**Background**

A rental firm supplies driverless carriers to factories for a few months at a time. Its customers keep parts on steel racks. They need a low load-carrying AGV that drives under a rack, lifts it and takes it to the line. Units are used hard, by staff who don't own them.

**Goals**

- Carry 1,000 kg, with the load's centre up to 100 mm off the deck's middle lengthwise and sideways, and 0.9 m above the floor.
- Travel laden at 0.9 m/s, climb 3% ramps, cross 5 mm sills, and keep every wheel loaded over 15 mm dips.
- Lift a rack at least 20 mm clear, within 5 s.
- Turn on the spot within 1,650 mm.
- Work an eight-hour shift, driving a quarter of the time.
- When dead, be pushed away and lower its load without tools.
- Let a rental yard change worn tyres within half a day, with hand tools and a hoist.

**Constraints**

- Racks: underside 385 mm above the floor, legs 1,000 mm apart inside, two 36 mm locating holes 580 mm apart across the carrier. A rack may stand 8 mm off its mark.
- Length up to 1,500 mm; mass up to 360 kg, for the firm's tail lifts.
- 48 V supply, at most 2,100 W continuous, to suit existing chargers.
- Steady radio contact in open aisles. Anything tall must come off by hand before work under racks.
- Dry, dusty halls, 5 to 40 °C. ISO 3691-4 applies.
- 200 units a year, at a build cost below €20,000 each.
- The maker is a sheet-metal and machine builder. No single forming or moulding tool may cost over €15,000, and its welded frames come out up to half a millimetre off.

---

**Height first, then weight**

The racks fix the height. The deck must pass below 385 mm and rise above 405. I put its top at 352 and give it a 60 mm stroke, so it reaches 412 and lifts a rack 27 mm clear. Two cones on the deck find the rack's holes. They top out at 370, which leaves 15 mm under the rack. Each tapers from 34 to 14 mm, so a 36 mm hole is caught from 11 mm aside.

I allow 300 kg for the carrier: 1,300 kg laden, or 12.75 kN.

**Keeping grip with and without a load**

A steered wheel at the nose would swing the carrier about its rear axle. A body of this size then sweeps about 2.3 m, against the 1.65 m allowed. Two driven wheels at mid-length, turning at different speeds, sweep 1.46 m.

Casters must carry the ends, and six wheels on a rigid frame would leave a driven wheel hanging over a dip. Sprung drive wheels lose too: laden grip needs about 2 kN on each, and 4 kN of spring would lift the empty carrier, which weighs 2.9 kN. So each drive wheel shares a rocker with a front caster, with the pivot midway, 240 mm from each axis. The two rear casters share a cross beam that pivots in its middle. The frame then rests on three pivots, and grip grows with the load.

With casters trailing, the rear pair carries 12.75 × 240/750 = 4.1 kN. Each rocker carries 4.3 kN, of which its drive wheel gets 2.0. A load 100 mm forward and aside raises one rocker to about 6.5 kN. The pivot pin is 30 mm, hollow, of 42CrMo4. At a 30 mm lever, 6.5 kN bends it to about 77 MPa. Two lined bushes see 6,500/(2 × 26 × 30) = 4.2 MPa. A rocker forced onto its stop by one wheel loads pin and bushes several times as much.

A 750 W servo motor of 2.39 N m drives each wheel through a 30:1 hub gearbox. At 0.9 efficiency that gives 64 N m rated and 129 peak. A 200 mm wheel at 100 rpm runs at 1.05 m/s. A 3% ramp with 2% rolling drag needs 640 N, or 32 N m a wheel. The gearbox bears 8 kN radially, more than a whole corner's 6.5.

The sill is harder. A 75 mm rear caster needs 0.58 of its load to climb 5 mm: 2,350 N, plus about 170 N of drag. The front casters are larger but carry more, and need about the same. The drives give 2,580 N at peak, and the tyres need a friction of about 0.6. Larger rear casters would not swing under the scanner slot.

Braking with the same torque would tip a high load. In a stop, gear friction helps the motors, so their peak would give 2,580/0.81 = 3,190 N. With 250 N of rolling drag that is 2.6 m/s². With the load 100 mm forward and 0.9 m high, it tips the frame about its front pivots with some 2,200 N m, and the weight holds it down with only about 1,960. So the drives brake with half their peak torque, or 1,590 N. The hardest stop is then 1,840/1,300 = 1.4 m/s², which tips with some 1,190 N m.

The drives can't restrain the spring brakes if power fails. Brakes of 4 N m would stop the wheels with 2,670 N, so I fit 2 N m, which gives 1,330. On the ramp the laden carrier pulls with only 380.

**Lifting level from four corners**

A scissor lift would have to fold between the frame and the deck. With 800 mm arms and pins 120 mm apart, it starts at 70 kN of thrust, and it crosses the battery's space. Four ball screws need only the weight itself: 10.6 kN with the deck.

Four motors would need synchronising and cost more, so one 400 W servo motor turns all four screws through a 15:1 angle gearbox and toothed belts. With 5 mm lead it gives about 17 kN at 16.7 mm/s, and the full stroke takes 3.6 s. These screws run backwards under load, so a parted belt would drop a corner. I fit two belts. Either must hold the load alone, at 9.4 N m/0.028 m = 336 N plus pretension, which is still to be checked against the belt's rating. A roller switch on each reports slack.

Ball nuts must not take side loads. The deck lies on the nut posts by rubber cushions, and four 25 mm rods in plain bearings guide it. Each nut is kept from turning by an arm with a loose eye on the nearest rod.

A deck from solid 20 mm plate would weigh about 120 kg, some 60 more than a ribbed one, and use up the margin to 360 kg. I use 7.94 mm plate with welded ribs 50 mm deep. Its 82 mm skirt still reaches 8 mm below the roof at the upper stop, so no hand can reach inside. A switching strip on the roof stops the deck if it sinks onto fingers.

**Made by cutting, welding and turning**

The frame is laser-cut S355: a 6.35 mm floor plate, two 7.94 mm webs with the battery between them, and ribs that lap into the webs. Tabs and laps locate the plates for welding. Half a millimetre of weld error is too much for ball screws, so 1 mm is milled off all eight lift seats in one set-up after welding. The rods' sockets on the deck let each rod stand up to 2 mm off centre.

Rims are cast iron, turned, with polyurethane moulded on. Most other round parts come off the bar. Switch pockets are sintered nylon, which needs no tool at these numbers.

An injection tool for a shell 1.3 m long would cost far more than €15,000, and folded steel can't follow the bowed ends and round corners cheaply. The shell is vacuum formed from 9.5 mm ABS, which leaves a 5.2 mm wall, then routed.

**Power, sight and a way home**

A 48 V, 40 Ah battery holds 1,920 Wh, or 240 W over eight hours. The 24 V electronics draw up to 5.8 A, or 140 W. Level laden driving adds roughly 350 W. Eight hours of the one and two of the other take about 1,820 Wh, which leaves little in hand. Both drives at full rating, with electronics, draw about 1,900 W at 85% efficiency. The lift would push that past 2,100, so it runs only at rest.

Safety scanners sit in slots at diagonal corners, and a small lidar covers the strip hidden behind its own head. The scanners' fields allow 0.55 m for braking from full speed, at 1 m/s². The flanks have only the bumper, so spins and narrow passages are held to 0.07 m/s, from which braking takes 2.5 mm. The antenna mast unscrews by hand; the radio inside has its own antennas.

Battery cores run low in the spine, clamped to the floor. Most other long cables lie in two raised ducts beside the battery, and the wheel motors' cables rise in slack loops that take up the rockers' swing. A key in the tail opens the wheel brakes from a small reserve battery. One step further it opens the lift brake, while the shorted motor slows the deck.

**Building and serving it**

The welded frame takes the battery first, then rockers, beam, tyres and bumper. The screw units are built on the bench and bolted on, followed by belts, rods, trays, shell and deck. The belt switches and all replaceable fuses but the batteries' own lie behind two side hatches, and the screws are greased through plugs in the deck. A tyre comes off sideways by eight screws, but only after the mast, deck, stop buttons, shell and one bumper half. That is the price of a closed, one-piece skin.

**Check against the brief**

- Payload: motors and gearboxes suffice, with 32 of 64 N m at each wheel and 10.6 of 17 kN at the lift. The strength of deck and frame isn't shown, and must be worked out before release. The worst front caster sees an estimated 4.1 of 5.9 kN in a hard stop. The rocker welds, and the pivots with a rocker on its stop, are to be tested.
- Load 0.9 m high: to be tested. About 770 N m is in hand in the hardest stop, at 1.4 m/s².
- Speed: met, 1.05 m/s. Ramp: met, 32 of 64 N m.
- 5 mm sill: missed from rest with the load 100 mm toward either end. The front casters then need about 2,900 N, or the rear ones 3,250, and the drives give 2,580. With a centred load, force and grip are both near their limits. Crossing it on the move is to be tested. The computer takes sills at 0.3 m/s, where the laden carrier holds 58 J and lifting its tail takes 27, and backs off for a run-up after a stop.
- 15 mm dips: met. The pivots swing 3°, which is about 24 mm between a drive wheel and its trailing caster and 28 mm between the rear casters. Beyond that, a caster left to carry its corner or the tail alone could briefly exceed its rating.
- Lift: met, 27 mm clear in 3.6 s.
- Turning: met, 1,461 mm.
- Racks: width 880 mm and height 370 mm without the mast fit. Capture from 8 mm aside is met in geometry, with 3 mm left for the carrier's own parking error; sliding a full rack into place is to be tested.
- Length: met, 1,330 mm. Mass: about 300 kg estimated, to be weighed.
- 48 V: met. 2,100 W: met; the ramp at full speed takes 640 × 1.05/(0.9 × 0.85) = 880 W, and the electronics some 160. Eight-hour shift: missed on one charge, with only about 100 Wh in hand before the converter's losses of some 125 (at 90% efficiency) and about 50 for two flank lidars of 3 W. When idle, the carrier tops up at a dock through the contacts in its tail, where 15 minutes at 20 A give 240 Wh; this is to be tested.
- Pushing and lowering when dead: provided, to be tested.
- Tyre change in half a day: to be tested; it is the weak point in service.
- Radio contact, dust and temperature range: to be tested. Hand-removable mast: met.
- ISO 3691-4: missed at the unscanned flanks, otherwise to be tested. A lifted rack's legs stand at least 60 mm outside the bumper, so it can't guard them. Each flank needs a safety lidar that stops a spin; its place, clear of the legs' shadow, and its cost are to be worked out.
- Tool limit: not costed; the formed shell serves it. Its mould, the tyres' mould and the rims' pattern need quotes before release.
- Build cost at 200 a year: not costed, which a priced parts list must mend before release. The single lift motor, laser-cut frame and formed shell serve it.

**Open points**

- Flank lidars: the model that follows doesn't have them yet, and they hold up its release.
- Strength of deck and frame, the belts' rating, tool quotes and the priced parts list: also due before release.
- Sills and shift: both misses hold up release until the buyer says whether a run-up and top-ups at a dock will do. If not, it needs larger casters under higher slots, or a larger battery. Tests of the run-up at sills and of topping up when idle are due before the first rental.

design.py (build123d, millimetres) builds the pieces and their assembly, and ends with product, the parts list, where each made piece names the folder of its shop programs. Its other words: bodies: what moves as one, the first standing still; joins: how the copies of a body hold; joints: a tree, each at 0 in the pose drawn; stops: copies that meet at the end of a range; couples: gears, screws, belts and cables; rolls: how it runs on the floor; cables: drawn only; order: each copy with the way it comes from, and how far; show: about six seconds of the product at work; along: threaded on before the wire is fixed; carries: the load of its use; yearly: how many are made in a year; spec: the ratings, loads, sizes and flows of such a product; drives: what moves each axis; tools: tool points with their payload. Part 1 of 4:

FILE: design.py
"""Low under-ride carrier: two driven wheels on rockers, four casters, and a deck lifted by four ball screws.
The nose is toward -y, the left side toward +x; the origin lies on the floor between the drive wheels."""
import functools
import math
from collections import defaultdict

from build123d import *


# ---------------------------------------------------------------- stock and standard sizes
THIN, STRIP, LIGHT, PLATE, MID, HEAVY, THICK, SLAB = 1.52, 2.28, 3.42, 4.76, 6.35, 7.94, 12.7, 15.88
PITCH = {3: 0.5, 4: 0.7, 5: 0.8, 6: 1, 8: 1.25, 10: 1.5, 12: 1.75}
CLEAR = {3: 3.4, 4: 4.5, 5: 5.5, 6: 6.6, 8: 9, 10: 11, 12: 13}
SUNK = 2.24  # head of an ISO 10642 screw, in diameters
SLIP = 0.2  # play of a tab, a lap or a welded seat
LEAD = 0.5  # lead-in chamfer
FRONT, REAR = -1, 1

# ---------------------------------------------------------------- axes
WHEEL_D, WHEEL_W, TRACK = 200, 56, 760
AXLE_Z = WHEEL_D / 2
CASTER_X, CASTER_Y, TRAIL = 270, 480, 30
CASTER_D = {FRONT: 90, REAR: 75}  # the largest that swing under each slot
CASTER_H = {end: d + 22 for end, d in CASTER_D.items()}
ROCKER_Y, PIVOT_Z, BEAM_Z, SWING = -CASTER_Y / 2, 90, 80, 3  # a rocker's pivot lies midway between its wheel and its caster
SCREW_X, SCREW_Y, SCREW_LEAD, STROKE = 200, 280, 5, 60
OVERRUN = 1.5  # from each end of the stroke to its hard stop
ROD_X, ROD_Y, ROD_D = 262, 165, 25
HUB_RATIO, LIFT_RATIO = 30, 15

# ---------------------------------------------------------------- frame
FLOOR_TOP, FLOOR_T, BED_Z, SPINE_Z = 35, MID, 140, 156
FLOOR_Z, BED_UNDER = FLOOR_TOP - FLOOR_T, BED_Z - THICK
FACING = 1  # milled off the lift's seats after welding, all in one set-up
SEAT_Z = BED_Z - FACING
WEB_X, WEB_NOSE, WEB_TAIL, WEB_TABS, TAB = 126, -540, 440, (-460, -300, 0, 380), 40
RIB_Y, RIB_HALF, LAP_Z = 195, 286, 100
BED_HALF, BED_NEAR, BED_FAR = 298, 185, 350
TAIL_Y, TAIL_TOP, OUTRIGGER_OFF, OUTRIGGER_TOP = 424, 122, 17, 110
RAIL_T, RAIL_H, RAIL_Z, RAIL_IN = 3, 35, 24, 9
RAIL_END = 130  # each half runs so far past one wheel, and unscrews to let that tyre out
LUG_W, LUG_L, LUG_HOLE_IN, LUG_BOW, LUG_LONG, LUG_SHORT = 30, 22, 11, (-190, 190), (112, -112, -380), (-150, -400)
WELL_R = 92
MAINS_X, MAINS_Z, MAINS_PITCH = -78, 62, 20  # the battery's two cores run low in the spine, through a grommet in the rear rib
CORE_CLAMP, CORE_CLAMPS_Y = (36, 30, 28), (275, 322)
GUARD_W, GUARD_HALF, GUARD_FOOT, GUARD_KNEE, GUARD_TOP = 60, 120, 20, 64, 218  # the arch over each drive wheel

# ---------------------------------------------------------------- pivots, rockers and beam
PIN_D, PIN_PLAY, PIN_HEAD, PIN_HEAD_H, PIN_SEAT, END_FLOAT = 30, 0.04, 44, 8, 34, 0.2
BUSH_D, BUSH_L, BUSH_FLANGE, BUSH_LIP, BUSH_PRESS = 34, 26, 42, 2, 0.06
HUB_D, HUB_L, HUB_BOSS = 56, 56, 80
TUBE_D, TUBE_WALL, BOSS_TAIL = 60, 8, 30
BOSS_FACE = HUB_L / 2 + BUSH_LIP + END_FLOAT  # from the middle of a hub
ROCKER_OUT = TRACK / 2 - WHEEL_W / 2 - 12
ROCKER_X = ROCKER_OUT - SLAB / 2
TUBE_HALF = ROCKER_X - BOSS_FACE - PIN_SEAT
STOP_D, STOP_H, ROCKER_STOP, BEAM_STOP = 24, 16, 120, 110
CASTER_PLATE, CASTER_HOLES = (100, 85), (80, 60)
ARM_ROOT, ROCKER_NOSE, BEAM_HALF, BEAM_STEP = -362, -392, 182, 105

# ---------------------------------------------------------------- drive units
SPIGOT_D, SPIGOT_L, CARRIER_D, CARRIER_PCD = 100, 28, 140, 122
BARREL_D, HUB_FLANGE, RIM_PCD, RIM_D, RIM_BACK = 120, 156, 142, 170, 12
RIM_BORE, RIM_SINK, CROWN_D, TREAD_LIP = 11, 9, 186, 4  # the tread is 7 thick on the rim's crown, and its lips lock round it
FLUTES, FLUTE_D, FLUTE_DEEP = 18, 12.7, 2  # across the crown: they key the tread
# IEC servo flanges: frame, pilot, bolt circle, screw, shaft, shaft length; lengths of stator, brake and encoder
DRIVE_MOTOR = dict(frame=80, pilot=70, pcd=90, screw=6, shaft=19, reach=35, stator=95, brake=35, encoder=24)
LIFT_MOTOR = dict(frame=60, pilot=50, pcd=70, screw=5, shaft=14, reach=30, stator=92, brake=36, encoder=24)
MOTOR_FLANGE = 10

# ---------------------------------------------------------------- lift
BEARING = (20, 47, 14)  # 7204
HOUSING_D, HOUSING_PCD, HOUSING_FLOOR, HOUSING_PILOT, HOUSING_EYE = 88, 74, 7, 44, 38
BEARING_Z = SEAT_Z + HOUSING_FLOOR
NUT_SPACER = (28, 20.1, 11)  # outside, bore, length: it brings the locknut out of the housing, to its spanner and its locking screw
PULLEY_Z = BEARING_Z + 2 * BEARING[2]
PULLEY_TEETH, PULLEY_R, PULLEY_HUB, PULLEY_FLANGE = 22, 27.3, 10, 2  # 8M
BELT_W, BELT_T, BELT_TRACK = 12, 2.6, 14  # two belts, each of which holds the load alone; BELT_T is the back, above the teeth
TRACKS_Z = [PULLEY_HUB + PULLEY_FLANGE + k * (BELT_TRACK + PULLEY_FLANGE) for k in range(2)]  # above the pulley's hub face
PULLEY_H = TRACKS_Z[-1] + BELT_TRACK + PULLEY_FLANGE
BELTS_Z = [PULLEY_Z + z + BELT_TRACK / 2 for z in TRACKS_Z]  # the middle of each belt
BELT_Z = sum(BELTS_Z) / 2
# A sprung roller switch bears on the back of each belt; their bracket stands on the rear bed, and is given as at the nose
WATCH_AT, WATCH_W, WATCH_FOOT, WATCH_HOLE, WATCH_STAGGER = (256, -228), 54, 38, 12.5, 10
WATCH_SCREWS = [(30, -20), (30, 20)]
KEY, KEY_L, KEY_Z = 6, 20, 26  # DIN 6885, above the pulley's hub face
NUT_Z, NUT_D, NUT_L, NUT_FLANGE, NUT_LIP, NUT_PCD = 225, 40, 51, 62, 10, 51  # SFU2505
NUT_STOP_D, NUT_STOP_H = 38, NUT_Z - OVERRUN - PULLEY_Z - PULLEY_H  # the lower hard stop, between a screw's pulley and its shoulder
SCREW_D, SCREW_FOOT, SCREW_TOP, POST_BORE, POST_PCD = 25, 123, 338, 30, 46
POST_PAD, POST_EYE, CUSHION, ARM_BORE, ARM_EYE = 66, 32, 5, 27, 28  # the deck lies on the posts by rubber cushions, so that the nuts float
# Two shoulder screws tie the deck to each post, loose sideways: on a hoist the chassis hangs in line with its ball screws
TIE_R, TIE_HOLE, TIE_EAR, PAD_EAR, TIE_WELL = 36, 11, 24, 32, 20
TIE_D, TIE_L, TIE_THREAD, TIE_HEAD, TIE_HEAD_H = 8, 20, 11, 13, 5.5  # ISO 7379, M6
GUIDE_D, GUIDE_L, GUIDE_FLANGE, GUIDE_LIP, GUIDE_PCD, GUIDE_SINK = 40, 112, 62, 8, 51, 5.1  # LMF25L
GUIDE_PLAY, ROD_HEAD, ROD_NECK, ROD_ROOT, ROD_REST = 0.08, 36, 19, 0.8, 3
ROD_FOOT, COLLAR_D, COLLAR_H = BED_UNDER - STROKE - OVERRUN, 34, 8
SOCKET_D, SOCKET_FLOOR, SOCKET_LIP, SOCKET_FLOAT = 44, 8, 6, 2  # each rod is clamped where its bush stands it, up to 2 off the socket's middle
FLAG_D, FLAG_T, SENSOR_GAP = 42, MID, 1
FLAG_Z = ROD_FOOT - COLLAR_H - FLAG_T
LIMITS_Z = (FLAG_Z, FLAG_Z + FLAG_T + STROKE)  # the flag half covers a sensor at each end of the stroke, and leaves both clear between
IDLER_X, IDLER_Y, IDLER_D, IDLER_W, IDLER_HUB = 64, 252, 60, 34, 36  # these give belts of 2400
PEDESTAL_D, PEDESTAL_BORE, PEDESTAL_H = 28, 10.5, BELT_Z - IDLER_HUB / 2 - BED_Z
GEAR_Y, GEAR_FRAME, GEAR_PILOT, GEAR_PCD, GEAR_DROP, GEAR_NOSE = 318, 80, 60, 80, 84, 62
SPACER_D, SPACER_H, BRACKET_HOLES = 20, 26, [(x, y) for x in (-64, 64) for y in (-15, 20)]
GEAR_Z = BED_Z + SPACER_H
JACK_W, JACK_H, JACK_Z, JACK_GAP, JACK_L = 30, 30, 19, 12, 35  # the belts' jack screw pushes on the gearbox's flange

# ---------------------------------------------------------------- deck
DECK_TOP, MAT_T, DECK_HALF, DECK_IN, DECK_R, DECK_HOLE = 352, 2, 340, 35, 12, 230
DECK_T = HEAVY
DECK_Z = DECK_TOP - MAT_T - DECK_T
LOCATOR_X, LOCATOR_D, LOCATOR_TIP, LOCATOR_H = 290, 34, 14, 20  # one cone, which leads a rack's 36 hole in from 11 aside
SKIRT_X, SKIRT_Y, SKIRT_H = 304, 440, 82  # at the upper stop the skirt still reaches 8 below the roof
DECK_RIB_H, INNER_RIB_X, INNER_RIBS_Y = 50, 155, (335, 138)
PAN_T, PAN_HOLE, PANE_D, PANE_T, WELD_NUT_HOLE = PLATE, 60, 80, 3, 14.8
LIFTING_EYES = [(x, y) for x in (-250, 250) for y in (-390, 390)]  # shut by sealing plugs when not in use
ROD_WELL = 26  # for the head and washer of a rod's screw

# ---------------------------------------------------------------- shell
HALF_W, HALF_L, BOW_R, CORNER_R, EDGE_R, HEM_Z = 425, 650, 1420, 40, 20, 54
SHEET, WALL = 9.5, 5.2  # the sheet, and what forming leaves of it
DRAFT = 1  # the shell shrinks away from its hollow tool
SHELL_GAP = 3  # to all that stands inside it, for shrinkage and heat
SLOT_LEG = {FRONT: 110, REAR: 95}  # standoffs under each slot
TRAY_Z = {FRONT: 190, REAR: 170}  # the slots' ceilings
SLOT_Z = {end: FLOOR_TOP + leg for end, leg in SLOT_LEG.items()}
SLOT_LONG, SLOT_SHORT = 410, 475  # where a slot ends on its scanner's side, and on the other; the flanks between are left to the bumper
ROOF_LEG = {FRONT: 130, REAR: 150}
SEAT_D, SEAT_T, SEAT_SPIGOT, SEAT_CUP = 28, 5, 10, (12, 3)  # the roof lies on a wide seat on each column, whose spigot takes the screw's clamp
ROOF_Z = TRAY_Z[FRONT] + PLATE + ROOF_LEG[FRONT] + SEAT_T  # the roof's underside
PAD, PAD_D = 0.5, 24
TOP = ROOF_Z + WALL
ROOF_SCREWS = [(x, y) for y in (-350, 350) for x in (-385, 385)]  # beside the deck, on columns from the floor plate
ROOF_SCREW_HOLE, WAFER = 13, (20, 2)  # a wide hole under a wide, flat head
ROOF_GAP, ROOF_R = 7, 12  # round the deck's skirt
PINCH_W, PINCH_T, PINCH_IN, PINCH_LEAD_Y = 14, 4, 2, -460  # a switching strip on the roof, under the deck's rim
LIGHT_Z, GROOVE_H, GROOVE_DEEP, LIGHT_X, LIGHT_Y, LIGHT_PITCH = 223, 18, 2.5, 195, 290, 1000 / 60
BATTEN = (2 * LIGHT_Y, 36, 5)  # bonded behind the groove, which halves the wall
WINDOW_W, WINDOW_H, WINDOW_Z, WINDOW_T, WINDOW_LAP = 92, 54, 247, 2, 7
DISC_R, DISC_OFF = 35, 19  # the ends of slots and openings run out in this radius
# Openings and the pockets behind them: x, height, width, tall, depth of the pocket
STOP_BAY = dict(x=258, z=101, w=58, h=56, deep=5)  # the mushroom's rim stands clear of the skin, its crown within the bumper
SWITCH_BAY = dict(x=339, z=112, w=66, h=46, deep=15)
START_BAY = dict(x=-252, z=102, w=32, h=32, deep=5)
CHARGE_BAY = dict(x=0, z=88, w=130, h=36, deep=5)
REAR_STOP_BAY = dict(STOP_BAY, x=0, z=STOP_BAY["z"] - FLOOR_TOP + TRAY_Z[REAR] + PLATE)
RELEASE_BAY, INLET_BAY = dict(START_BAY, x=-125), dict(START_BAY, x=125)  # in the tail: brake release and hand charging
START_HOLE, PANEL_HOLE = 30, 22.3  # IEC 60947-5-1 hole
STOP_PLATE, STOP_SCREWS, STOP_PASSAGE = (46, 52), [(-17, 20), (17, -20)], 32  # the button goes on from outside, after the shell
HATCH, HATCHES_Y, HATCH_Z, HATCH_COVER = (170, 62), (-255, 255), 274, (210, 74, 2)
POCKET_WALL, POCKET_FOOT, POCKET_HEEL = 3, 4, 21
INSERTS = {3: (4, 4), 4: (5, 8)}  # heat-set: outside and length
CONTACT_X, CONTACT_W, CONTACT_H, CONTACT_HOLES, TERMINAL_HOLE = 34, 56, 28, 38, 18
BUMPER_OUT, BUMPER_Z = 15, (23, 45, 53)
C_DEEP, C_BACK, C_WALL, C_LIP = 9, 3, 1.5, 3  # the C-rail that takes an edge's foot
CHAMBER_D, CHAMBER_AT, CORNER_SCREW_Z = 10, (16, 43), 31
C_SCREWS = {"bow": (-340, -170, 0, 170, 340), "long": (30, 240, 450, 660), "short": (30, 212, 395)}  # from the bow's middle, or from a corner
BUMPER_LEAD, RAIL_PORT_X, RAIL_PORT = 45, -80, 12  # the lead's height, and the rail's hole for it
MAST_AT, MAST_D, MAST_WALL, MAST_TOP, MAST_FOOT, MAST_CAP = (-381, -470), 76, 3, 645, 12, 4
MAST_THREAD, MAST_HOLE, MAST_NECK, MAST_SOCKET = (20, 1.5), 24, 38, 30

# ---------------------------------------------------------------- electrics; at each end, x and y are given as at the nose
SCANNER_AT, SCANNER_HEAD, LIDAR_AT, LIDAR_HEAD, HEAD_L = (345, -490), 72, (-305, -533), 52, 42
TRAY_EDGE, TRAY_LEGS, GROMMET_D = 328, [(-118, -338), (118, -338)], 40
TRAY_HOLES = {FRONT: [(-78, -378), (78, -378)], REAR: [(-162, -378), (162, -378), (-MAINS_X, -378)]}
TONGUE_X, TONGUE_Y = (-402, -322), -186  # the front tray reaches back to its hatch with the branch fuses
MOUTH_LEGS, WALL_LEGS = [(-385, -535), (-150, -565), (150, -565), (385, -535)], (-385, -90, 90, 385)  # under a slot's mouth, and its back wall
LEVELLING = 1.5  # a scanner stands so high on four set screws, which level its plane
LINER_LIP, LINER_SCREWS = 24, (-300, -135, 140, 385)
DUCT_X, DUCT_Y, DUCT_LEG, DUCT_W, DUCT_H, DUCT_L = 146, 222, 95, 40, 28, 480
BATTERY, BATTERY_FOOT = (240, 285, 190), 12
STRAP_W, STRAP_HOLES, STRAP_Z = 80, (-25, 25), 143
CAMERA, CAMERA_BACK, CAMERA_HOLES, CAMERA_FEET = (90, 26, 26), -609, 45, [(-25, -591), (25, -591)]
BOARD, BOARD_R, BOARD_T, BOARD_AT, BOARD_LEG = (130, 72), 3, 1.6, (240, -375), 8
BOARD_HOLE, BOARD_SCREWS = 3.2, [(-61, -32), (7, -32), (61, -32), (-61, 32), (-7, 20), (61, 32)]
# Middle of each socket on the I/O board
BOARD_PLUGS = {"supply": (-42, 26), "light 3": (-18, 26), "light 2": (4, 26), "light 4": (26, 26), "light 1": (46, 26),
               "bus": (20, -26), "speaker": (44, -26)}
FOOT = 3.5  # mounting flange of a bought unit
# Bought units on the trays: width, depth, height
UNITS = {"Computer": (190, 120, 56), "Safety controller": (100, 70, 60), "Radio switch": (70, 90, 40), "Inertial unit": (36, 36, 20),
         "Speaker": (62, 62, 30), "Servo drive": (84, 130, 50), "Contactor": (44, 48, 58), "Converter": (84, 76, 38),
         "Fuse block": (160, 36, 40), "Brake resistor": (90, 36, 20), "Precharge unit": (44, 36, 30), "Release battery": (70, 96, 44),
         "Code reader": (50, 50, 42), "Scanner": (84, 92, 52), "Lidar": (56, 56, 44), "Branch fuses": (90, 40, 40), "Shorting relay": (44, 36, 30)}
# Unit, place and turn; its sockets face the robot's middle unless it is turned
ON_TRAY = {FRONT: [("Computer", (0, -515), 0), ("Safety controller", (-178, -492), 0), ("Radio switch", (-322, -380), -90), ("Speaker", (165, -500), 0),
                   ("Inertial unit", (250, -480), 0), ("Scanner", SCANNER_AT, 0), ("Lidar", LIDAR_AT, 0), ("Branch fuses", (-368, -248), -90)],
           REAR: [("Servo drive", (-128, -520), 0), ("Servo drive", (92, -520), 0), ("Servo drive", (-18, -520), 0), ("Fuse block", (281, -356), 180),
                  ("Contactor", (254, -495), 0), ("Contactor", (184, -495), 0), ("Precharge unit", (219, -580), 0), ("Converter", (-240, -500), 0),
                  ("Release battery", (-352, -510), 0), ("Brake resistor", (-315, -356), 180), ("Contactor", (-222, -358), 180), ("Scanner", SCANNER_AT, 0),
                  ("Shorting relay", (12, -380), 180)]}
READER_VIEW, READER_EYE = 80, 36  # the downward code reader sees 100 square of the floor through these
REMOTE_AT, REMOTE = (120, 480), (100, 62, 44)

CORNERS = [(1, -1), (-1, -1), (-1, 1), (1, 1)]
SIDES = {"left": 1, "right": -1}
FLAT = (Align.CENTER, Align.CENTER, Align.MIN)
HANG = (Align.CENTER, Align.CENTER, Align.MAX)


# ================================================================ sketch and feature helpers
def circle_of(pcd, count, start=0, at=(0, 0)):
    turns = [math.radians(start + 360 * k / count) for k in range(count)]
    return [(at[0] + pcd / 2 * math.cos(t), at[1] + pcd / 2 * math.sin(t)) for t in turns]


def grid_of(across, along, at=(0, 0)):
    return [(at[0] + sx * across / 2, at[1] + sy * along / 2) for sx, sy in CORNERS]


def pierce(d, spots):
    """Round holes in the open sketch."""
    with Locations(*spots):
        Circle(d / 2, mode=Mode.SUBTRACT)


def window(w, h, r, spots):
    """Rectangular holes in the open sketch."""
    with Locations(*spots):
        RectangleRounded(w, h, r, mode=Mode.SUBTRACT) if r else Rectangle(w, h, mode=Mode.SUBTRACT)


def outline(points):
    """A closed outline; a third number rounds that corner."""
    with BuildSketch(mode=Mode.PRIVATE) as s:
        with BuildLine():
            Polyline(*[p[:2] for p in points], close=True)
        make_face()
        for x, y, r in (p for p in points if len(p) == 3):
            fillet(s.vertices().sort_by_distance((x, y, 0))[0], r)
    face = s.face()
    return face if face.normal_at().Z > 0 else -face


def section(points):
    """Half section of a round piece, as (radius, z); a third number chamfers that corner."""
    with BuildSketch(mode=Mode.PRIVATE) as s:
        add(outline([p[:2] for p in points]))
        for r, z, c in (p for p in points if len(p) == 3):
            chamfer(s.vertices().sort_by_distance((r, z, 0))[0], c)
    return Plane.XZ * s.sketch


def ring(outer, inner, z0, z1, edge=LEAD):
    return section([(inner / 2, z0, edge), (outer / 2, z0, edge), (outer / 2, z1, edge), (inner / 2, z1, edge)])


def folded(points, thickness):
    """Section of a bent sheet along its middle line; each inside radius is one thickness."""
    with BuildSketch(mode=Mode.PRIVATE) as s:
        with BuildLine():
            FilletPolyline(*points, radius=1.5 * thickness)
        trace(line_width=thickness)
    return s.sketch.clean()


def drill_depth(size, depth):
    return depth + 3 * PITCH[size]


def tap_blind(size, depth, spots):
    """Blind tapped holes in the open part, with the tap drill running on below the thread."""
    with Locations(*spots):
        Hole(size / 2, depth)
        Hole((size - PITCH[size]) / 2, drill_depth(size, depth))


def at(x, y, z, up=(0, 0, 1), right=None):
    """A place with its z axis along up."""
    return Location(Plane((x, y, z), x_dir=right or ((0, 1, 0) if up[0] else (1, 0, 0)), z_dir=up))


def on(spots, z, down=False):
    return [at(x, y, z, (0, 0, -1 if down else 1)) for x, y in spots]


def at_end(end, spots):
    """Places given as at the nose, turned to that end."""
    return [(-end * x, -end * y) for x, y in spots]


# ================================================================ the skin
def plan(inset=0, z=0, half=None, corner=None):
    """The outline from above: straight sides, bowed ends and round corners."""
    with BuildSketch(Plane.XY.offset(z), mode=Mode.PRIVATE) as s:
        with Locations((0, BOW_R - HALF_L)):
            Circle(BOW_R - inset)
        with Locations((0, HALF_L - BOW_R)):
            Circle(BOW_R - inset, mode=Mode.INTERSECT)
        Rectangle(2 * (half or HALF_W - inset), 3 * HALF_L, mode=Mode.INTERSECT)
        fillet(s.vertices(), corner or CORNER_R - inset)
    return s.sketch


CORNER_TURN = math.asin((HALF_W - CORNER_R) / (BOW_R - CORNER_R))  # where the bow meets a corner
CORNER_Y = HALF_L - BOW_R + (BOW_R - CORNER_R) * math.cos(CORNER_TURN)


def lean(z):
    return (z - HEM_Z) * math.tan(math.radians(DRAFT))


def bow_turn(x):
    return math.asin(x / BOW_R)


def bow_point(turn, inset):
    return (BOW_R - inset) * math.sin(turn), BOW_R - HALF_L - (BOW_R - inset) * math.cos(turn)


def corner_point(inset, turn=math.pi / 2):
    return HALF_W - CORNER_R + (CORNER_R - inset) * math.sin(turn), -CORNER_Y - (CORNER_R - inset) * math.cos(turn)


def on_bow(end, x, inset, z):
    """A place in the bow, its y axis pointing inward."""
    turn = bow_turn(x)
    return Rot(0, 0, 90 + 90 * end) * Pos(*bow_point(turn, inset), z) * Rot(0, 0, math.degrees(turn))


def corner_path(inset, turn, y):
    """From a place in the nose's bow, round the left corner, to y on the side."""
    with BuildLine(mode=Mode.PRIVATE) as path:
        ThreePointArc(bow_point(turn, inset), bow_point((turn + CORNER_TURN) / 2, inset), bow_point(CORNER_TURN, inset))
        ThreePointArc(bow_point(CORNER_TURN, inset), corner_point(inset, 1), corner_point(inset))
        Line(corner_point(inset), (HALF_W - inset, y))
    return path.wire()


def end_path(inset, left_y, right_y):
    """From y on the right side, round the nose, to y on the left side."""
    mirrored = lambda p: (-p[0], p[1])
    bow, middle, side = bow_point(CORNER_TURN, inset), corner_point(inset, 1), corner_point(inset)
    with BuildLine(mode=Mode.PRIVATE) as path:
        Line((inset - HALF_W, right_y), mirrored(side))
        ThreePointArc(mirrored(side), mirrored(middle), mirrored(bow))
        ThreePointArc(mirrored(bow), bow_point(0, inset), bow)
        ThreePointArc(bow, middle, side)
        Line(side, (HALF_W - inset, left_y))
    return path.wire()


def run_out(off):
    """Half the chord that the cutting disc opens when its axis stands so far off the wall."""
    return math.sqrt(DISC_R ** 2 - off ** 2)


def slot_path(end):
    """Line of the disc's axis along a scanner slot."""
    ahead = run_out(DISC_OFF + lean(SLOT_Z[end]))
    return Rot(0, 0, 90 + 90 * end) * end_path(-DISC_OFF, -SLOT_LONG - ahead, -SLOT_SHORT - ahead)


GROOVE_IN = lean(LIGHT_Z) + GROOVE_DEEP


def groove_path(side):
    """Line of the disc's axis along the light groove of one side."""
    half = corner_path(GROOVE_IN - DISC_R, bow_turn(LIGHT_X), 0)
    arcs = [e for e in half.edges() if e.geom_type == GeomType.CIRCLE]
    x, y = corner_point(GROOVE_IN - DISC_R)
    return Rot(0, 0, 90 - 90 * side) * Wire([*arcs, Edge.make_line((x, y), (x, -y)), *(e.mirror(Plane.XZ) for e in arcs)])


def bay_path(end, bay, off=DISC_OFF):
    """Line of the disc's axis across an opening."""
    half = max(bay["w"] / 2 - run_out(off + lean(bay["z"])), 0.5)
    return on_bow(end, bay["x"], -off, 0) * Wire([Edge.make_line((-half, 0), (half, 0))])


def hatch_path(y):
    """Line of the disc's axis across a hatch."""
    x, half = -HALF_W - DISC_OFF, HATCH[0] / 2 - run_out(DISC_OFF + lean(HATCH_Z))
    return Wire([Edge.make_line((x, y - half), (x, y + half))])


WINDOW_IN = lean(WINDOW_Z) + WINDOW_T + 0.5
# Everything that the disc cuts: name, its axis' line, lower and upper edge
DISC_CUTS = {
    "front slot": (slot_path(FRONT), SLOT_Z[FRONT] + THIN, TRAY_Z[FRONT]),
    "rear slot": (slot_path(REAR), SLOT_Z[REAR] + THIN, TRAY_Z[REAR]),
    **{name: (bay_path(end, bay), bay["z"] - bay["h"] / 2, bay["z"] + bay["h"] / 2) for name, end, bay in (
        ("stop opening", FRONT, STOP_BAY), ("switch opening", FRONT, SWITCH_BAY), ("charging opening", REAR, CHARGE_BAY),
        ("rear stop opening", REAR, REAR_STOP_BAY),
        ("camera opening", FRONT, dict(x=0, z=WINDOW_Z, w=WINDOW_W - WINDOW_LAP, h=WINDOW_H - 2 * WINDOW_LAP)))},
    "window seat": (on_bow(FRONT, 0, WINDOW_IN - DISC_R, 0) * Wire([Edge.make_line((-WINDOW_W / 2, 0), (WINDOW_W / 2, 0))]),
                    WINDOW_Z - WINDOW_H / 2 - SLIP, WINDOW_Z + WINDOW_H / 2 + SLIP),
    **{f"hatch {k}": (hatch_path(y), HATCH_Z - HATCH[1] / 2, HATCH_Z + HATCH[1] / 2) for k, y in enumerate(HATCHES_Y, 1)},
    **{f"{name} groove": (groove_path(side), LIGHT_Z - GROOVE_H / 2, LIGHT_Z + GROOVE_H / 2) for name, side in SIDES.items()}}
ROOF_HOLE = (2 * (SKIRT_X + ROOF_GAP), 2 * (SKIRT_Y + ROOF_GAP))
ROUND_BAYS = [on_bow(end, bay["x"], 0, bay["z"]) * Rot(90, 0, 0) for end, bay in ((FRONT, START_BAY), (REAR, RELEASE_BAY), (REAR, INLET_BAY))]
HATCH_PLACES = [Pos(lean(HATCH_Z) - HALF_W, y, HATCH_Z) * Rot(0, DRAFT, 0) * at(0, 0, 0, (-1, 0, 0)) for y in HATCHES_Y]
COVER_HOLES = grid_of(HATCH_COVER[0] - 16, HATCH_COVER[1] - 20)
HATCH_HOLES = [spot * Pos(x, y) for spot in HATCH_PLACES for x, y in COVER_HOLES]
LEAD_HOLES = [at(sx * (HALF_W - GROOVE_IN), sy * (LIGHT_Y + 15), LIGHT_Z, (sx, 0, 0)) for sx, sy in CORNERS]
LEAD_HOLE = 8
PINCH_LEAD = (PINCH_IN + PINCH_W / 2 - DECK_HALF, PINCH_LEAD_Y)


@functools.cache
def skin(inset=0, bottom=HEM_Z):
    with BuildPart(mode=Mode.PRIVATE) as p:
        extrude(plan(inset + lean(bottom), bottom), TOP - inset - bottom, taper=DRAFT)
        fillet(p.edges().group_by(Axis.Z)[-1], EDGE_R - inset)
    return p.part


def swept_disc(path, z):
    with BuildSketch(Plane.XY.offset(z), mode=Mode.PRIVATE) as s:
        if len(path.edges()) == 1:
            SlotCenterPoint(path @ 0.5, path @ 1, 2 * DISC_R)
        else:
            add(Face(path.offset_2d(DISC_R)))
    return s.sketch


def make_shell():
    with BuildPart() as p:
        add(skin())
        add(skin(WALL, HEM_Z - 1), mode=Mode.SUBTRACT)
        for path, low, high in DISC_CUTS.values():
            extrude(swept_disc(path, low), high - low, dir=(0, 0, 1), mode=Mode.SUBTRACT)
        with BuildSketch(Plane.XY.offset(TOP)):
            RectangleRounded(*ROOF_HOLE, ROOF_R)
            with Locations(*ROOF_SCREWS):
                Circle(ROOF_SCREW_HOLE / 2)
            with Locations(MAST_AT):
                Circle(MAST_HOLE / 2)
        extrude(amount=-2 * WALL, mode=Mode.SUBTRACT)
        with BuildSketch(Plane.XY.offset(TOP)):  # flat pads for the screws and the mast
            with Locations(*ROOF_SCREWS):
                Circle(PAD_D / 2)
            with Locations(MAST_AT):
                Circle(MAST_NECK / 2 + 1)
        extrude(amount=-PAD, mode=Mode.SUBTRACT)
        with Locations(*ROUND_BAYS):
            Hole(START_HOLE / 2, 3 * WALL)
        with Locations(*HATCH_HOLES):
            Hole(INSERTS[3][0] / 2, 2 * WALL)
        with Locations(*LEAD_HOLES, *on([PINCH_LEAD], TOP)):
            Hole(LEAD_HOLE / 2, 2 * WALL)
    return p.part


def make_window():
    with BuildPart() as p:
        with BuildSketch():
            RectangleRounded(WINDOW_W, WINDOW_H, 2)
        extrude(amount=WINDOW_T)
    return p.part


def make_hatch_cover():
    with BuildPart() as p:
        with BuildSketch():
            RectangleRounded(*HATCH_COVER[:2], 8)
            pierce(CLEAR[3], COVER_HOLES)
        extrude(amount=HATCH_COVER[2])
    return p.part


def make_side_batten():
    with BuildPart() as p:
        with BuildSketch():
            RectangleRounded(*BATTEN[:2], 4)
        extrude(amount=BATTEN[2])
    return p.part


def make_light_strip():
    """LED tape in its opal case, as it lies round a corner."""
    thick = GROOVE_DEEP + 0.3
    path = corner_path(GROOVE_IN - thick / 2 - 0.05, bow_turn(LIGHT_X), -LIGHT_Y)
    count = int(path.length / LIGHT_PITCH)
    with BuildPart() as p:
        with BuildSketch():
            trace(path, thick)
        extrude(amount=GROOVE_H / 2 - 0.5, both=True)
        for k in range(count):
            u = 0.5 + (k - (count - 1) / 2) * LIGHT_PITCH / path.length
            with Locations(Location(Plane(path @ u, x_dir=path % u, z_dir=(0, 0, 1))) * Pos(0, -thick / 2, 0)):
                Box(8, 1.6, 10)
    return p.part


def make_pinch_strip():
    """A flat switching strip, made up as a frame with mitred corners: a finger between deck and roof presses it."""
    with BuildPart() as p:
        with BuildSketch():
            add(plan(DECK_IN + PINCH_IN, half=DECK_HALF - PINCH_IN, corner=DECK_R - PINCH_IN))
            add(plan(DECK_IN + PINCH_IN + PINCH_W, half=DECK_HALF - PINCH_IN - PINCH_W, corner=1), mode=Mode.SUBTRACT)
        extrude(amount=PINCH_T)
    return p.part


def make_roof_seat():
    """The top of its standoff at z = 0."""
    (cup, deep), top = SEAT_CUP, SEAT_T + WALL - PAD
    with BuildPart() as p:
        revolve(section([(CLEAR[6] / 2, 0), (cup / 2, 0), (cup / 2, -deep), (SEAT_D / 2, -deep, LEAD), (SEAT_D / 2, SEAT_T, LEAD),
                         (SEAT_SPIGOT / 2, SEAT_T), (SEAT_SPIGOT / 2, top, LEAD), (CLEAR[6] / 2, top)]))
    return p.part


# ---------------------------------------------------------------- bumper: at each end three lengths of switching edge in C-rails, and two moulded corners
EDGE_IN, EDGE_DEEP, C_MIDDLE = RAIL_IN - 0.05, RAIL_IN + BUMPER_OUT, (BUMPER_Z[0] + BUMPER_Z[2]) / 2
SIDE_L = {"long": round(CORNER_Y) + RAIL_END - 2, "short": round(CORNER_Y) - RAIL_END - 1}


def edge_face(back):
    """Outer corners of the rubber's section, as depth and height, from that depth outward."""
    low, tip, high = BUMPER_Z
    return [(back, low), (C_DEEP + 2, low, 2), (EDGE_DEEP, tip - 5, 4), (EDGE_DEEP, tip + 4, 4), (C_DEEP + 2, high, 2), (back, high)]


def edge_section():
    """Its foot lies behind the rail's lips, with a groove for the screws' heads."""
    low, _, high = BUMPER_Z
    lip, floor, half = C_DEEP - C_WALL - 0.05, C_BACK + 0.05, (high - low) / 2
    foot = [(C_DEEP + 0.05, half - C_LIP - 0.1), (lip, half - C_LIP - 0.1), (lip, half - C_WALL - 0.1), (floor, half - C_LIP - 1), (floor, 5), (floor + 2.5, 5)]
    with BuildSketch(mode=Mode.PRIVATE) as s:
        add(outline(edge_face(C_DEEP + 0.05) + [(d, C_MIDDLE + h) for d, h in foot] + [(d, C_MIDDLE - h) for d, h in foot[::-1]]))
        pierce(CHAMBER_D, [CHAMBER_AT])
    return s.sketch


def c_section():
    half = (BUMPER_Z[2] - BUMPER_Z[0]) / 2
    upper = [(0, half), (C_DEEP, half), (C_DEEP, half - C_LIP), (C_DEEP - C_WALL, half - C_LIP), (C_DEEP - C_WALL, half - C_WALL), (C_BACK, half - C_WALL)]
    return outline([(d, C_MIDDLE + h) for d, h in upper] + [(d, C_MIDDLE - h) for d, h in upper[::-1]])


def along_side(profile, run):
    """From one end at y = 0 toward +y, its back at x = 0."""
    extrude(Plane.XZ * profile, SIDE_L[run], dir=(0, 1, 0))


def along_bow(profile):
    centre = Pos(0, BOW_R - HALF_L)
    start = centre * Rot(0, 0, -90 - math.degrees(CORNER_TURN)) * Pos(BOW_R - EDGE_IN, 0)
    revolve(start * (Plane.XZ * profile), Axis(centre.position, (0, 0, 1)), 2 * math.degrees(CORNER_TURN))


# The side lengths and the corners, as at the nose
SIDE_PLACES = {"long": Pos(HALF_W - EDGE_IN, -CORNER_Y), "short": Pos(EDGE_IN - HALF_W, SIDE_L["short"] - CORNER_Y) * Rot(0, 0, 180)}
CORNER_SWEEP = 90 - math.degrees(CORNER_TURN)
CORNER_PLACES = [Pos(s * (HALF_W - CORNER_R), -CORNER_Y) * Rot(0, 0, 90 * s - 90 - s * CORNER_SWEEP / 2) for s in (1, -1)]
CORNER_SCREW = at(CORNER_R - EDGE_IN + C_BACK, 0, CORNER_SCREW_Z, (1, 0, 0))


def rail_screws(run):
    """On the floor of a C-rail, in its own coordinates."""
    if run == "bow":
        return [on_bow(FRONT, x, EDGE_IN - C_BACK, C_MIDDLE) * Rot(90, 0, 0) for x in C_SCREWS[run]]
    return [at(C_BACK, y, C_MIDDLE, (1, 0, 0)) for y in C_SCREWS[run]]


BUMPER_SCREWS = [*rail_screws("bow"), *[spot * screw for run, spot in SIDE_PLACES.items() for screw in rail_screws(run)],
                 *[spot * CORNER_SCREW for spot in CORNER_PLACES]]


def make_bumper():
    with BuildPart() as p:
        along_bow(edge_section())
    return p.part


def make_side_edge(run):
    with BuildPart() as p:
        along_side(edge_section(), run)
    return p.part


def make_c_rail(run):
    with BuildPart() as p:
        along_bow(c_section()) if run == "bow" else along_side(c_section(), run)
        with Locations(*rail_screws(run)):
            Hole(CLEAR[4] / 2, 2 * C_BACK)
        if run == "bow":  # a notch for the lead's grommet
            with Locations(Pos(0, 0, RAIL_Z) * RAIL_HOLE):
                Cylinder(RAIL_PORT / 2 + 3, 2 * C_BACK + 1, mode=Mode.SUBTRACT)
    return p.part


def make_bumper_corner():
    """Moulded to its radius, with a contact of its own that plugs into both neighbours; the corner's centre at the origin."""
    with BuildPart() as p:
        with BuildSketch(Plane.XZ.rotated((0, 0, -CORNER_SWEEP / 2))):
            with Locations((CORNER_R - EDGE_IN, 0)):
                add(outline(edge_face(0)))
                with Locations(CHAMBER_AT):
                    Circle(CHAMBER_D / 2, mode=Mode.SUBTRACT)
        revolve(revolution_arc=CORNER_SWEEP)
        with Locations(CORNER_SCREW):
            Cylinder(4.25, EDGE_DEEP, align=FLAT, mode=Mode.SUBTRACT)
            Hole(CLEAR[4] / 2, 2 * C_BACK)
    return p.part


def make_mast_tube():
    with BuildPart() as p:
        with BuildSketch():
            Circle(MAST_D / 2)
            pierce(MAST_D - 2 * MAST_WALL, [(0, 0)])
        extrude(amount=MAST_LENGTH)
    return p.part


MAST_Z = TOP - PAD
MAST_LENGTH = round(MAST_TOP - MAST_CAP - MAST_Z - MAST_FOOT)
MAST_PLUG = MAST_D / 2 - MAST_WALL - 0.1
MAST_STUD, MAST_TAP, MAST_PLUG_L, MAST_PASSAGE, ANTENNA_SEAT = 20, 10, 15, 8, 14
MAST_SCREWS = [(0, -8), (0, 8)]


def make_mast_foot():
    stud, top = MAST_THREAD[0] / 2, MAST_FOOT + MAST_PLUG_L
    with BuildPart() as p:
        revolve(section([(MAST_PASSAGE / 2, -MAST_STUD), (stud, -MAST_STUD, 1), (stud, 0), (MAST_NECK / 2, 0), (MAST_NECK / 2, 2), (MAST_D / 2, 2, LEAD),
                         (MAST_D / 2, MAST_FOOT), (MAST_PLUG, MAST_FOOT), (MAST_PLUG, top, 1), (ANTENNA_SEAT / 2, top, LEAD),
                         (ANTENNA_SEAT / 2, MAST_FOOT), (MAST_PASSAGE / 2, MAST_FOOT)]))
    return p.part


def make_mast_cap():
    with BuildPart() as p:
        revolve(section([(0, -10), (MAST_PLUG, -10, 1), (MAST_PLUG, 0), (MAST_D / 2, 0), (MAST_D / 2, MAST_CAP, 1), (0, MAST_CAP)]))
    return p.part


MAST_SOCKET_L = ROOF_LEG[FRONT] + SEAT_T
MAST_BORE, MAST_PORT = (18.5, 45), (10, 38)  # diameter and depth; diameter and depth of the cable's port


def make_mast_socket():
    top, r = MAST_SOCKET_L, MAST_SOCKET / 2
    with BuildPart() as p:
        revolve(section([(0, 0), (r, 0, LEAD), (r, top, LEAD), (MAST_THREAD[0] / 2, top), (MAST_THREAD[0] / 2, top - MAST_STUD),
                         (MAST_BORE[0] / 2, top - MAST_STUD), (MAST_BORE[0] / 2, top - MAST_BORE[1]), (0, top - MAST_BORE[1])]))
        tap_blind(5, MAST_TAP, on(MAST_SCREWS, 0, down=True))
        with Locations(at(r, 0, top - MAST_PORT[1], (1, 0, 0))):
            Hole(MAST_PORT[0] / 2, r)
    return p.part


def make_antenna():
    """Its coaxial stem runs down the mast's stud, and ends flush in a contact face."""
    seat, stem, end = ANTENNA_SEAT / 2 - 0.05, MAST_PASSAGE / 2 - 0.1, -MAST_FOOT - MAST_STUD
    with BuildPart() as p:
        revolve(section([(0, end), (stem, end, LEAD), (stem, 0), (seat, 0), (seat, 30), (5, 36), (4, 240, 1), (0, 240)]))
    return p.part


def make_mast_contact():
    """It seals the socket's bore; the mast turns on its sprung coaxial pins, so no lead is twisted."""
    r, top = MAST_BORE[0] / 2 - 0.05, MAST_Z - MAST_STUD - ROOF_Z + MAST_BORE[1]
    with BuildPart() as p:
        revolve(section([(0, 0), (r, 0, LEAD), (r, top - 5, LEAD), (3, top - 5), (3, top), (0, top)]))
    return p.part


# ================================================================ frame
def pocket_place(end, bay, z=FLOOR_TOP):
    return on_bow(end, bay["x"], WALL + lean(bay["z"] + bay["h"] / 2) + SHELL_GAP + bay["w"] ** 2 / (8 * BOW_R), z)


def pocket_width(bay):
    return max(bay["w"] + 2 * POCKET_WALL, 56)


def pocket_feet(bay):
    """At the front, where a push on the button lifts the foot."""
    return [(s * (pocket_width(bay) / 2 - 8), 11) for s in (-1, 1)]


def seen_from_above(place, spots):
    return [tuple((place * Pos(x, y)).position)[:2] for x, y in spots]


def countersink(size, spots):
    """For ISO 10642 screws, in the open part."""
    with Locations(*spots):
        CounterSinkHole(CLEAR[size] / 2, SUNK * size / 2, counter_sink_angle=90)


def unit_holes(name):
    """Screws in the two flanges of a bought unit."""
    w, d, _ = UNITS[name]
    return grid_of(w + 12, d - 16) if d > 60 else [(-w / 2 - 6, 0), (w / 2 + 6, 0)]


FLOOR_BAYS = [(FRONT, STOP_BAY), (FRONT, SWITCH_BAY), (FRONT, START_BAY), (REAR, CHARGE_BAY), (REAR, RELEASE_BAY), (REAR, INLET_BAY)]
STOPS = [(s * ROCKER_X, ROCKER_Y + k * ROCKER_STOP) for s in (1, -1) for k in (-1, 1)] + [(k * BEAM_STOP, CASTER_Y) for k in (-1, 1)]
CASTERS = [(sx * CASTER_X, sy * CASTER_Y) for sx, sy in CORNERS]
SCREWS = [(sx * SCREW_X, sy * SCREW_Y) for sx, sy in CORNERS]
RODS = [(sx * ROD_X, sy * ROD_Y) for sx, sy in CORNERS]
IDLERS = [(sx * IDLER_X, sy * IDLER_Y) for sx, sy in CORNERS]
BATTERY_HOLES = grid_of(BATTERY[0] - 80, BATTERY[1] + 2 * BATTERY_FOOT - 4)
CORE_CLAMPS = [(MAINS_X, y) for y in CORE_CLAMPS_Y]
GUARD_X = (TRACK + WHEEL_W - GUARD_W) / 2
GUARD_HOLES = grid_of(2 * GUARD_X, 2 * GUARD_HALF + GUARD_FOOT + 4)
OUTRIGGERS_Y = [ROCKER_Y + k * ROCKER_STOP + side * OUTRIGGER_OFF for k in (-1, 1) for side in (-1, 1)]
SLOT_TURN = math.degrees(math.atan2(SLOT_SHORT - SLOT_LONG, 2 * HALF_W))
SLOT_WALL = Pos(0, -(SLOT_SHORT + SLOT_LONG) / 2) * Rot(0, 0, SLOT_TURN)  # the line of a slot's back wall, as at the nose
SLOT_LEGS = MOUTH_LEGS + seen_from_above(SLOT_WALL, [(x, -12) for x in WALL_LEGS])
# The lugs of a bumper rail, as at the nose, each with its y axis pointing inward
LUGS = [*[on_bow(FRONT, x, RAIL_IN + RAIL_T, 0) for x in LUG_BOW],
        *[Pos(s * (HALF_W - RAIL_IN - RAIL_T), y) * Rot(0, 0, 90 * s) for s, ys in ((1, LUG_LONG), (-1, LUG_SHORT)) for y in ys]]
LUG_HOLES = [hole for lug in LUGS for hole in seen_from_above(lug, [(0, LUG_HOLE_IN)])]
FLOOR_SUNK = {6: at_end(FRONT, SLOT_LEGS) + at_end(REAR, SLOT_LEGS) + ROOF_SCREWS,
              4: [spot for end, bay in FLOOR_BAYS for spot in seen_from_above(pocket_place(end, bay), pocket_feet(bay))]}


def make_floor_plate():
    with BuildPart() as p:
        with BuildSketch():
            add(plan(RAIL_IN + RAIL_T + SLIP))
            pierce(2 * WELL_R, CASTERS)
            window(2 * (WHEEL_W + 12), 184, 10, [(s * (TRACK + WHEEL_W + 12) / 2, 0) for s in (1, -1)])  # open to the side
            window(60, 124, 10, [(s * ROCKER_X, 0) for s in (1, -1)])
            window(HEAVY + SLIP, TAB + SLIP, 0, [(s * WEB_X, y) for s in (1, -1) for y in WEB_TABS])
            pierce(COLLAR_D + 4, RODS)
            window(READER_VIEW, READER_VIEW, 10, [(0, GEAR_Y)])
            pierce(6, STOPS + BATTERY_HOLES + CORE_CLAMPS + GUARD_HOLES + at_end(FRONT, LUG_HOLES) + at_end(REAR, LUG_HOLES))
        extrude(amount=FLOOR_T)
        for size, spots in FLOOR_SUNK.items():
            countersink(size, on(spots, 0, down=True))
    return p.part


def make_spine_web():
    """Drawn in the robot's y and z."""
    step = BED_NEAR - SLIP
    with BuildPart() as p:
        with BuildSketch():
            add(outline([(WEB_NOSE, FLOOR_TOP), (WEB_TAIL, FLOOR_TOP), (WEB_TAIL, TAIL_TOP, 4), (BED_FAR + 30, TAIL_TOP), (BED_FAR, BED_UNDER),
                         (step, BED_UNDER), (step, SPINE_Z, 8), (-step, SPINE_Z, 8), (-step, BED_UNDER), (-BED_FAR, BED_UNDER),
                         (WEB_NOSE, FLOOR_TOP + 20, 4)]))
            with Locations(*[(y, FLOOR_TOP) for y in WEB_TABS]):
                Rectangle(TAB, 8)
            window(HEAVY + SLIP, 2 * (BED_UNDER - LAP_Z), 0, [(y, BED_UNDER) for y in (-RIB_Y, RIB_Y)])
            pierce(TUBE_D + 2 * SLIP, [(ROCKER_Y, PIVOT_Z)])
            window(90, 56, 20, [(-5, 90), (120, 90)])
            window(70, 44, 20, [(310, 82)])
            pierce(6, [(y, STRAP_Z) for y in STRAP_HOLES])
        extrude(amount=HEAVY)
    return p.part


def make_cross_rib():
    """Drawn in the robot's x and z."""
    with BuildPart() as p:
        with BuildSketch():
            add(outline([(-RIB_HALF, FLOOR_TOP), (RIB_HALF, FLOOR_TOP), (RIB_HALF, BED_UNDER), (-RIB_HALF, BED_UNDER)]))
            window(HEAVY + SLIP, 2 * (LAP_Z + SLIP - FLOOR_TOP), 0, [(x, FLOOR_TOP) for x in (-WEB_X, WEB_X)])
            window(70, 40, 15, [(x, 75) for x in (-200, 60, 200)])
            pierce(GROMMET_D, [(MAINS_X, MAINS_Z)])
            pierce(8, [(ROD_X, z) for z in LIMITS_Z])
        extrude(amount=HEAVY)
    return p.part


OUTRIGGER_LOW, OUTRIGGER_FOOT, OUTRIGGER_CREST = FLOOR_TOP + STOP_H - 2, ROCKER_X - 14, WEB_X + 20


def make_outrigger():
    """A pair backs the floor plate under each of a rocker's stops. Drawn in the robot's x and z."""
    root, tip = WEB_X + HEAVY / 2, ROCKER_X + STOP_D / 2
    with BuildPart() as p:
        with BuildSketch():
            add(outline([(root, FLOOR_TOP), (tip, FLOOR_TOP), (tip, OUTRIGGER_LOW, 3), (OUTRIGGER_FOOT, OUTRIGGER_LOW, 40),
                         (OUTRIGGER_CREST, OUTRIGGER_TOP, 20), (root, OUTRIGGER_TOP)]))
        extrude(amount=HEAVY)
    return p.part

def make_side_cheek():
    """It ties a pivot's boss to the outriggers and the front bed. Drawn in the robot's y and z."""
    nose, tail = OUTRIGGERS_Y[0] + HEAVY / 2, OUTRIGGERS_Y[-1] - HEAVY / 2
    lap = (OUTRIGGER_TOP - OUTRIGGER_LOW) * (OUTRIGGER_FOOT - RIB_HALF) / (OUTRIGGER_FOOT - OUTRIGGER_CREST) + OUTRIGGER_LOW + SLIP
    with BuildPart() as p:
        with BuildSketch():
            add(outline([(nose, FLOOR_TOP), (tail, FLOOR_TOP), (tail, lap + 10, 4), (-ROD_Y + 25, BED_UNDER), (-SCREW_Y - 10, BED_UNDER), (nose, lap + 10, 4)]))
            window(HEAVY + SLIP, 2 * (lap - FLOOR_TOP), 0, [(y, FLOOR_TOP) for y in OUTRIGGERS_Y[1:3]])
            pierce(TUBE_D + 2 * SLIP, [(ROCKER_Y, PIVOT_Z)])
        extrude(amount=HEAVY)
    return p.part


def make_wheel_guard():
    """The underside of its top at z = 0."""
    low = FLOOR_TOP - GUARD_TOP
    half = [(GUARD_HALF + GUARD_FOOT, low + THIN / 2), (GUARD_HALF, low + THIN / 2), (GUARD_HALF, THIN / 2 - GUARD_KNEE), (GUARD_HALF - GUARD_KNEE, THIN / 2)]
    with BuildPart() as p:
        extrude(Plane.YZ * folded(half + [(-y, z) for y, z in half[::-1]], THIN), GUARD_W / 2, both=True)
        with Locations(*on([(0, y) for x, y in GUARD_HOLES if x > 0], low + THIN)):
            Hole(CLEAR[6] / 2, 2 * THIN)
    return p.part


def make_tail_plate():
    half = WEB_X - HEAVY / 2
    with BuildPart() as p:
        with BuildSketch():
            add(outline([(-half, FLOOR_TOP), (half, FLOOR_TOP), (half, TAIL_TOP), (-half, TAIL_TOP)]))
            pierce(TUBE_D + 2 * SLIP, [(0, BEAM_Z)])
            pierce(40, [(x, BEAM_Z) for x in (-76, 76)])
        extrude(amount=THICK)
    return p.part


BED_SEATS = [(spot, HOUSING_D + 2) for spot in SCREWS[:2]] + [(spot, GUIDE_FLANGE + 2) for spot in RODS[:2]]


def make_lift_bed():
    """Drawn as at the nose."""
    screws, rods, ear = SCREWS[:2], RODS[:2], BED_HALF - ROD_X
    half = [(ROD_X - ear, -BED_NEAR, 6), (ROD_X - ear, ear - ROD_Y, 12), (BED_HALF, ear - ROD_Y, 12), (BED_HALF, -SCREW_Y, 20), (SCREW_X + 30, -BED_FAR, 20)]
    with BuildPart() as p:
        with BuildSketch():
            add(outline(half + [(-x, *rest) for x, *rest in half[::-1]]))
            window(GEAR_FRAME + 10, 2 * (BED_FAR - GEAR_Y) + GEAR_FRAME + 10, 6, [(0, -BED_FAR)])
            pierce(HOUSING_PILOT + 2 * SLIP, screws)
            pierce(ROD_D + 3, rods)
            pierce(6, [spot for c in screws for spot in circle_of(HOUSING_PCD, 4, 45, c)])
            pierce(5, [spot for c in rods for spot in circle_of(GUIDE_PCD, 4, 45, c)] + seen_from_above(Pos(*WATCH_AT), WATCH_SCREWS))
            pierce(6, TRAY_LEGS + [(s * DUCT_X, -DUCT_Y) for s in (1, -1)])
            pierce(8, [(x, y - GEAR_Y) for x, y in BRACKET_HOLES])
            pierce(10, IDLERS[:2])
        extrude(amount=THICK)
        for spot, d in BED_SEATS:
            with Locations((*spot, THICK)):
                Hole(d / 2, FACING)
    return p.part


def make_jack_block():
    """Drawn in the robot's x and z, from the bed up."""
    with BuildPart() as p:
        with BuildSketch():
            add(outline([(-JACK_W / 2, 0), (JACK_W / 2, 0), (JACK_W / 2, JACK_H, 6), (-JACK_W / 2, JACK_H, 6)]))
            pierce(8, [(0, JACK_Z)])
        extrude(amount=THICK)
    return p.part


def make_reader_plate():
    """On the rear bed, where the front one has its motor bracket."""
    with BuildPart() as p:
        with BuildSketch():
            RectangleRounded(150, 62, 6)
            pierce(CLEAR[8], BRACKET_HOLES)
            pierce(READER_EYE, [(0, 0)])
            pierce(4, unit_holes("Code reader"))
        extrude(amount=PLATE)
    return p.part


RAIL_HOLE = on_bow(FRONT, RAIL_PORT_X, RAIL_IN, BUMPER_LEAD - RAIL_Z) * Rot(90, 0, 0)
RAIL_TAPS = [Pos(0, 0, -RAIL_Z) * screw * Pos(0, 0, EDGE_IN - RAIL_IN - C_BACK) for screw in BUMPER_SCREWS]


def make_bumper_rail():
    with BuildPart() as p:
        with BuildSketch():
            trace(end_path(RAIL_IN + RAIL_T / 2, RAIL_END - LEAD, -RAIL_END - LEAD), RAIL_T)
        extrude(amount=RAIL_H, dir=(0, 0, 1))
        with Locations(RAIL_HOLE):
            Hole(RAIL_PORT / 2, 2 * RAIL_T)
        with Locations(*RAIL_TAPS):
            Hole(2, 2 * RAIL_T)
    return p.part


def make_rail_lug():
    """Its welded edge at y = 0; the wide hole takes up the welding's scatter."""
    with BuildPart() as p:
        with BuildSketch():
            add(outline([(-LUG_W / 2, 0), (LUG_W / 2, 0), (LUG_W / 2, LUG_L, 5), (-LUG_W / 2, LUG_L, 5)]))
            pierce(7.5, [(0, LUG_HOLE_IN)])
        extrude(amount=LIGHT)
    return p.part


def make_pivot_tube():
    with BuildPart() as p:
        with BuildSketch():
            Circle(TUBE_D / 2)
            pierce(TUBE_D - 2 * TUBE_WALL, [(0, 0)])
        extrude(amount=TUBE_HALF, both=True)
    return p.part


def make_pivot_boss():
    """Its face at z = 0."""
    tail, length = TUBE_D / 2 - TUBE_WALL - SLIP, PIN_SEAT + BOSS_TAIL
    with BuildPart() as p:
        revolve(section([(PIN_D / 2, 0, 1), (TUBE_D / 2, 0, 1), (TUBE_D / 2, -PIN_SEAT, 2), (tail, -PIN_SEAT), (tail, -length, 1),
                         (6, -length), (6, -PIN_SEAT), (PIN_D / 2, -PIN_SEAT)]))
    return p.part


# ================================================================ rockers and beam
PIN_L = PIN_SEAT + 2 * BOSS_FACE
PIN_ROOT = 0.8  # eases the corner under the head, within the chamfer of the bush


def make_pivot_pin():
    """The underside of its head at z = 0."""
    r = (PIN_D - PIN_PLAY) / 2
    with BuildPart() as p:
        revolve(section([(CLEAR[12] / 2, PIN_HEAD_H), (PIN_HEAD / 2, PIN_HEAD_H, 1), (PIN_HEAD / 2, 0, LEAD), (r, 0, PIN_ROOT), (r, -PIN_L, 1),
                         (CLEAR[12] / 2, -PIN_L)]))
    return p.part


def make_pivot_hub():
    with BuildPart() as p:
        revolve(ring(HUB_D, BUSH_D, -HUB_L / 2, HUB_L / 2, 1))
    return p.part


def make_pivot_bush():
    """Flanged, PTFE-lined; the hub's face at z = 0."""
    r = (BUSH_D + BUSH_PRESS) / 2
    with BuildPart() as p:
        revolve(section([(PIN_D / 2, BUSH_LIP, 1), (BUSH_FLANGE / 2, BUSH_LIP), (BUSH_FLANGE / 2, 0), (r, 0),
                         (r, BUSH_LIP - BUSH_L, LEAD), (PIN_D / 2, BUSH_LIP - BUSH_L)]))
    return p.part


STOP_BORE, STOP_SINK = 11, 10


def make_swing_stop():
    with BuildPart() as p:
        revolve(section([(CLEAR[6] / 2, 0), (STOP_D / 2, 0, LEAD), (STOP_D / 2, STOP_H, LEAD), (STOP_BORE / 2, STOP_H),
                         (STOP_BORE / 2, STOP_H - STOP_SINK), (CLEAR[6] / 2, STOP_H - STOP_SINK)]))
    return p.part


def stop_edge(pivot_z, reach):
    """Height of a lower edge that meets the far rim of its stop at the end of the swing."""
    swing = math.radians(SWING)
    return pivot_z - (pivot_z - FLOOR_TOP - STOP_H) * math.cos(swing) + (reach + STOP_D / 2 - LEAD) * math.sin(swing)


ARM_TOP = {end: high + THICK for end, high in CASTER_H.items()}


def make_rocker_plate():
    """Drawn in the robot's y and z; its nose forks round the caster's arm, and passes over the swivelling wheels."""
    low, high, tip, arm, under = stop_edge(PIVOT_Z, ROCKER_STOP), AXLE_Z + 42, -CASTER_Y - 15, ARM_TOP[FRONT], CASTER_H[FRONT] - SLIP
    with BuildPart() as p:
        with BuildSketch():
            add(outline([(0, low), (0, high), (ROCKER_NOSE + 8, high, 30), (ROCKER_NOSE - 24, arm + 7, 60), (tip, arm + 4, 2), (tip, arm),
                         (ARM_ROOT + SLIP, arm), (ARM_ROOT + SLIP, under), (tip, under), (tip, under - 14, 4), (ROCKER_NOSE - 36, under - 18, 30),
                         (ROCKER_NOSE, low, 8)]))
            with Locations((ROCKER_Y, PIVOT_Z)):
                Circle(HUB_BOSS / 2)
            with Locations((0, AXLE_Z)):
                Circle(CARRIER_D / 2 + 5)
            pierce(SPIGOT_D, [(0, AXLE_Z)])
            pierce(CLEAR[8], circle_of(CARRIER_PCD, 8, 22.5, (0, AXLE_Z)))
            pierce(HUB_D + 2 * SLIP, [(ROCKER_Y, PIVOT_Z)])
            pierce(36, [(ROCKER_Y + k * 80, AXLE_Z) for k in (-1, 1)])
        extrude(amount=SLAB)
    return p.part
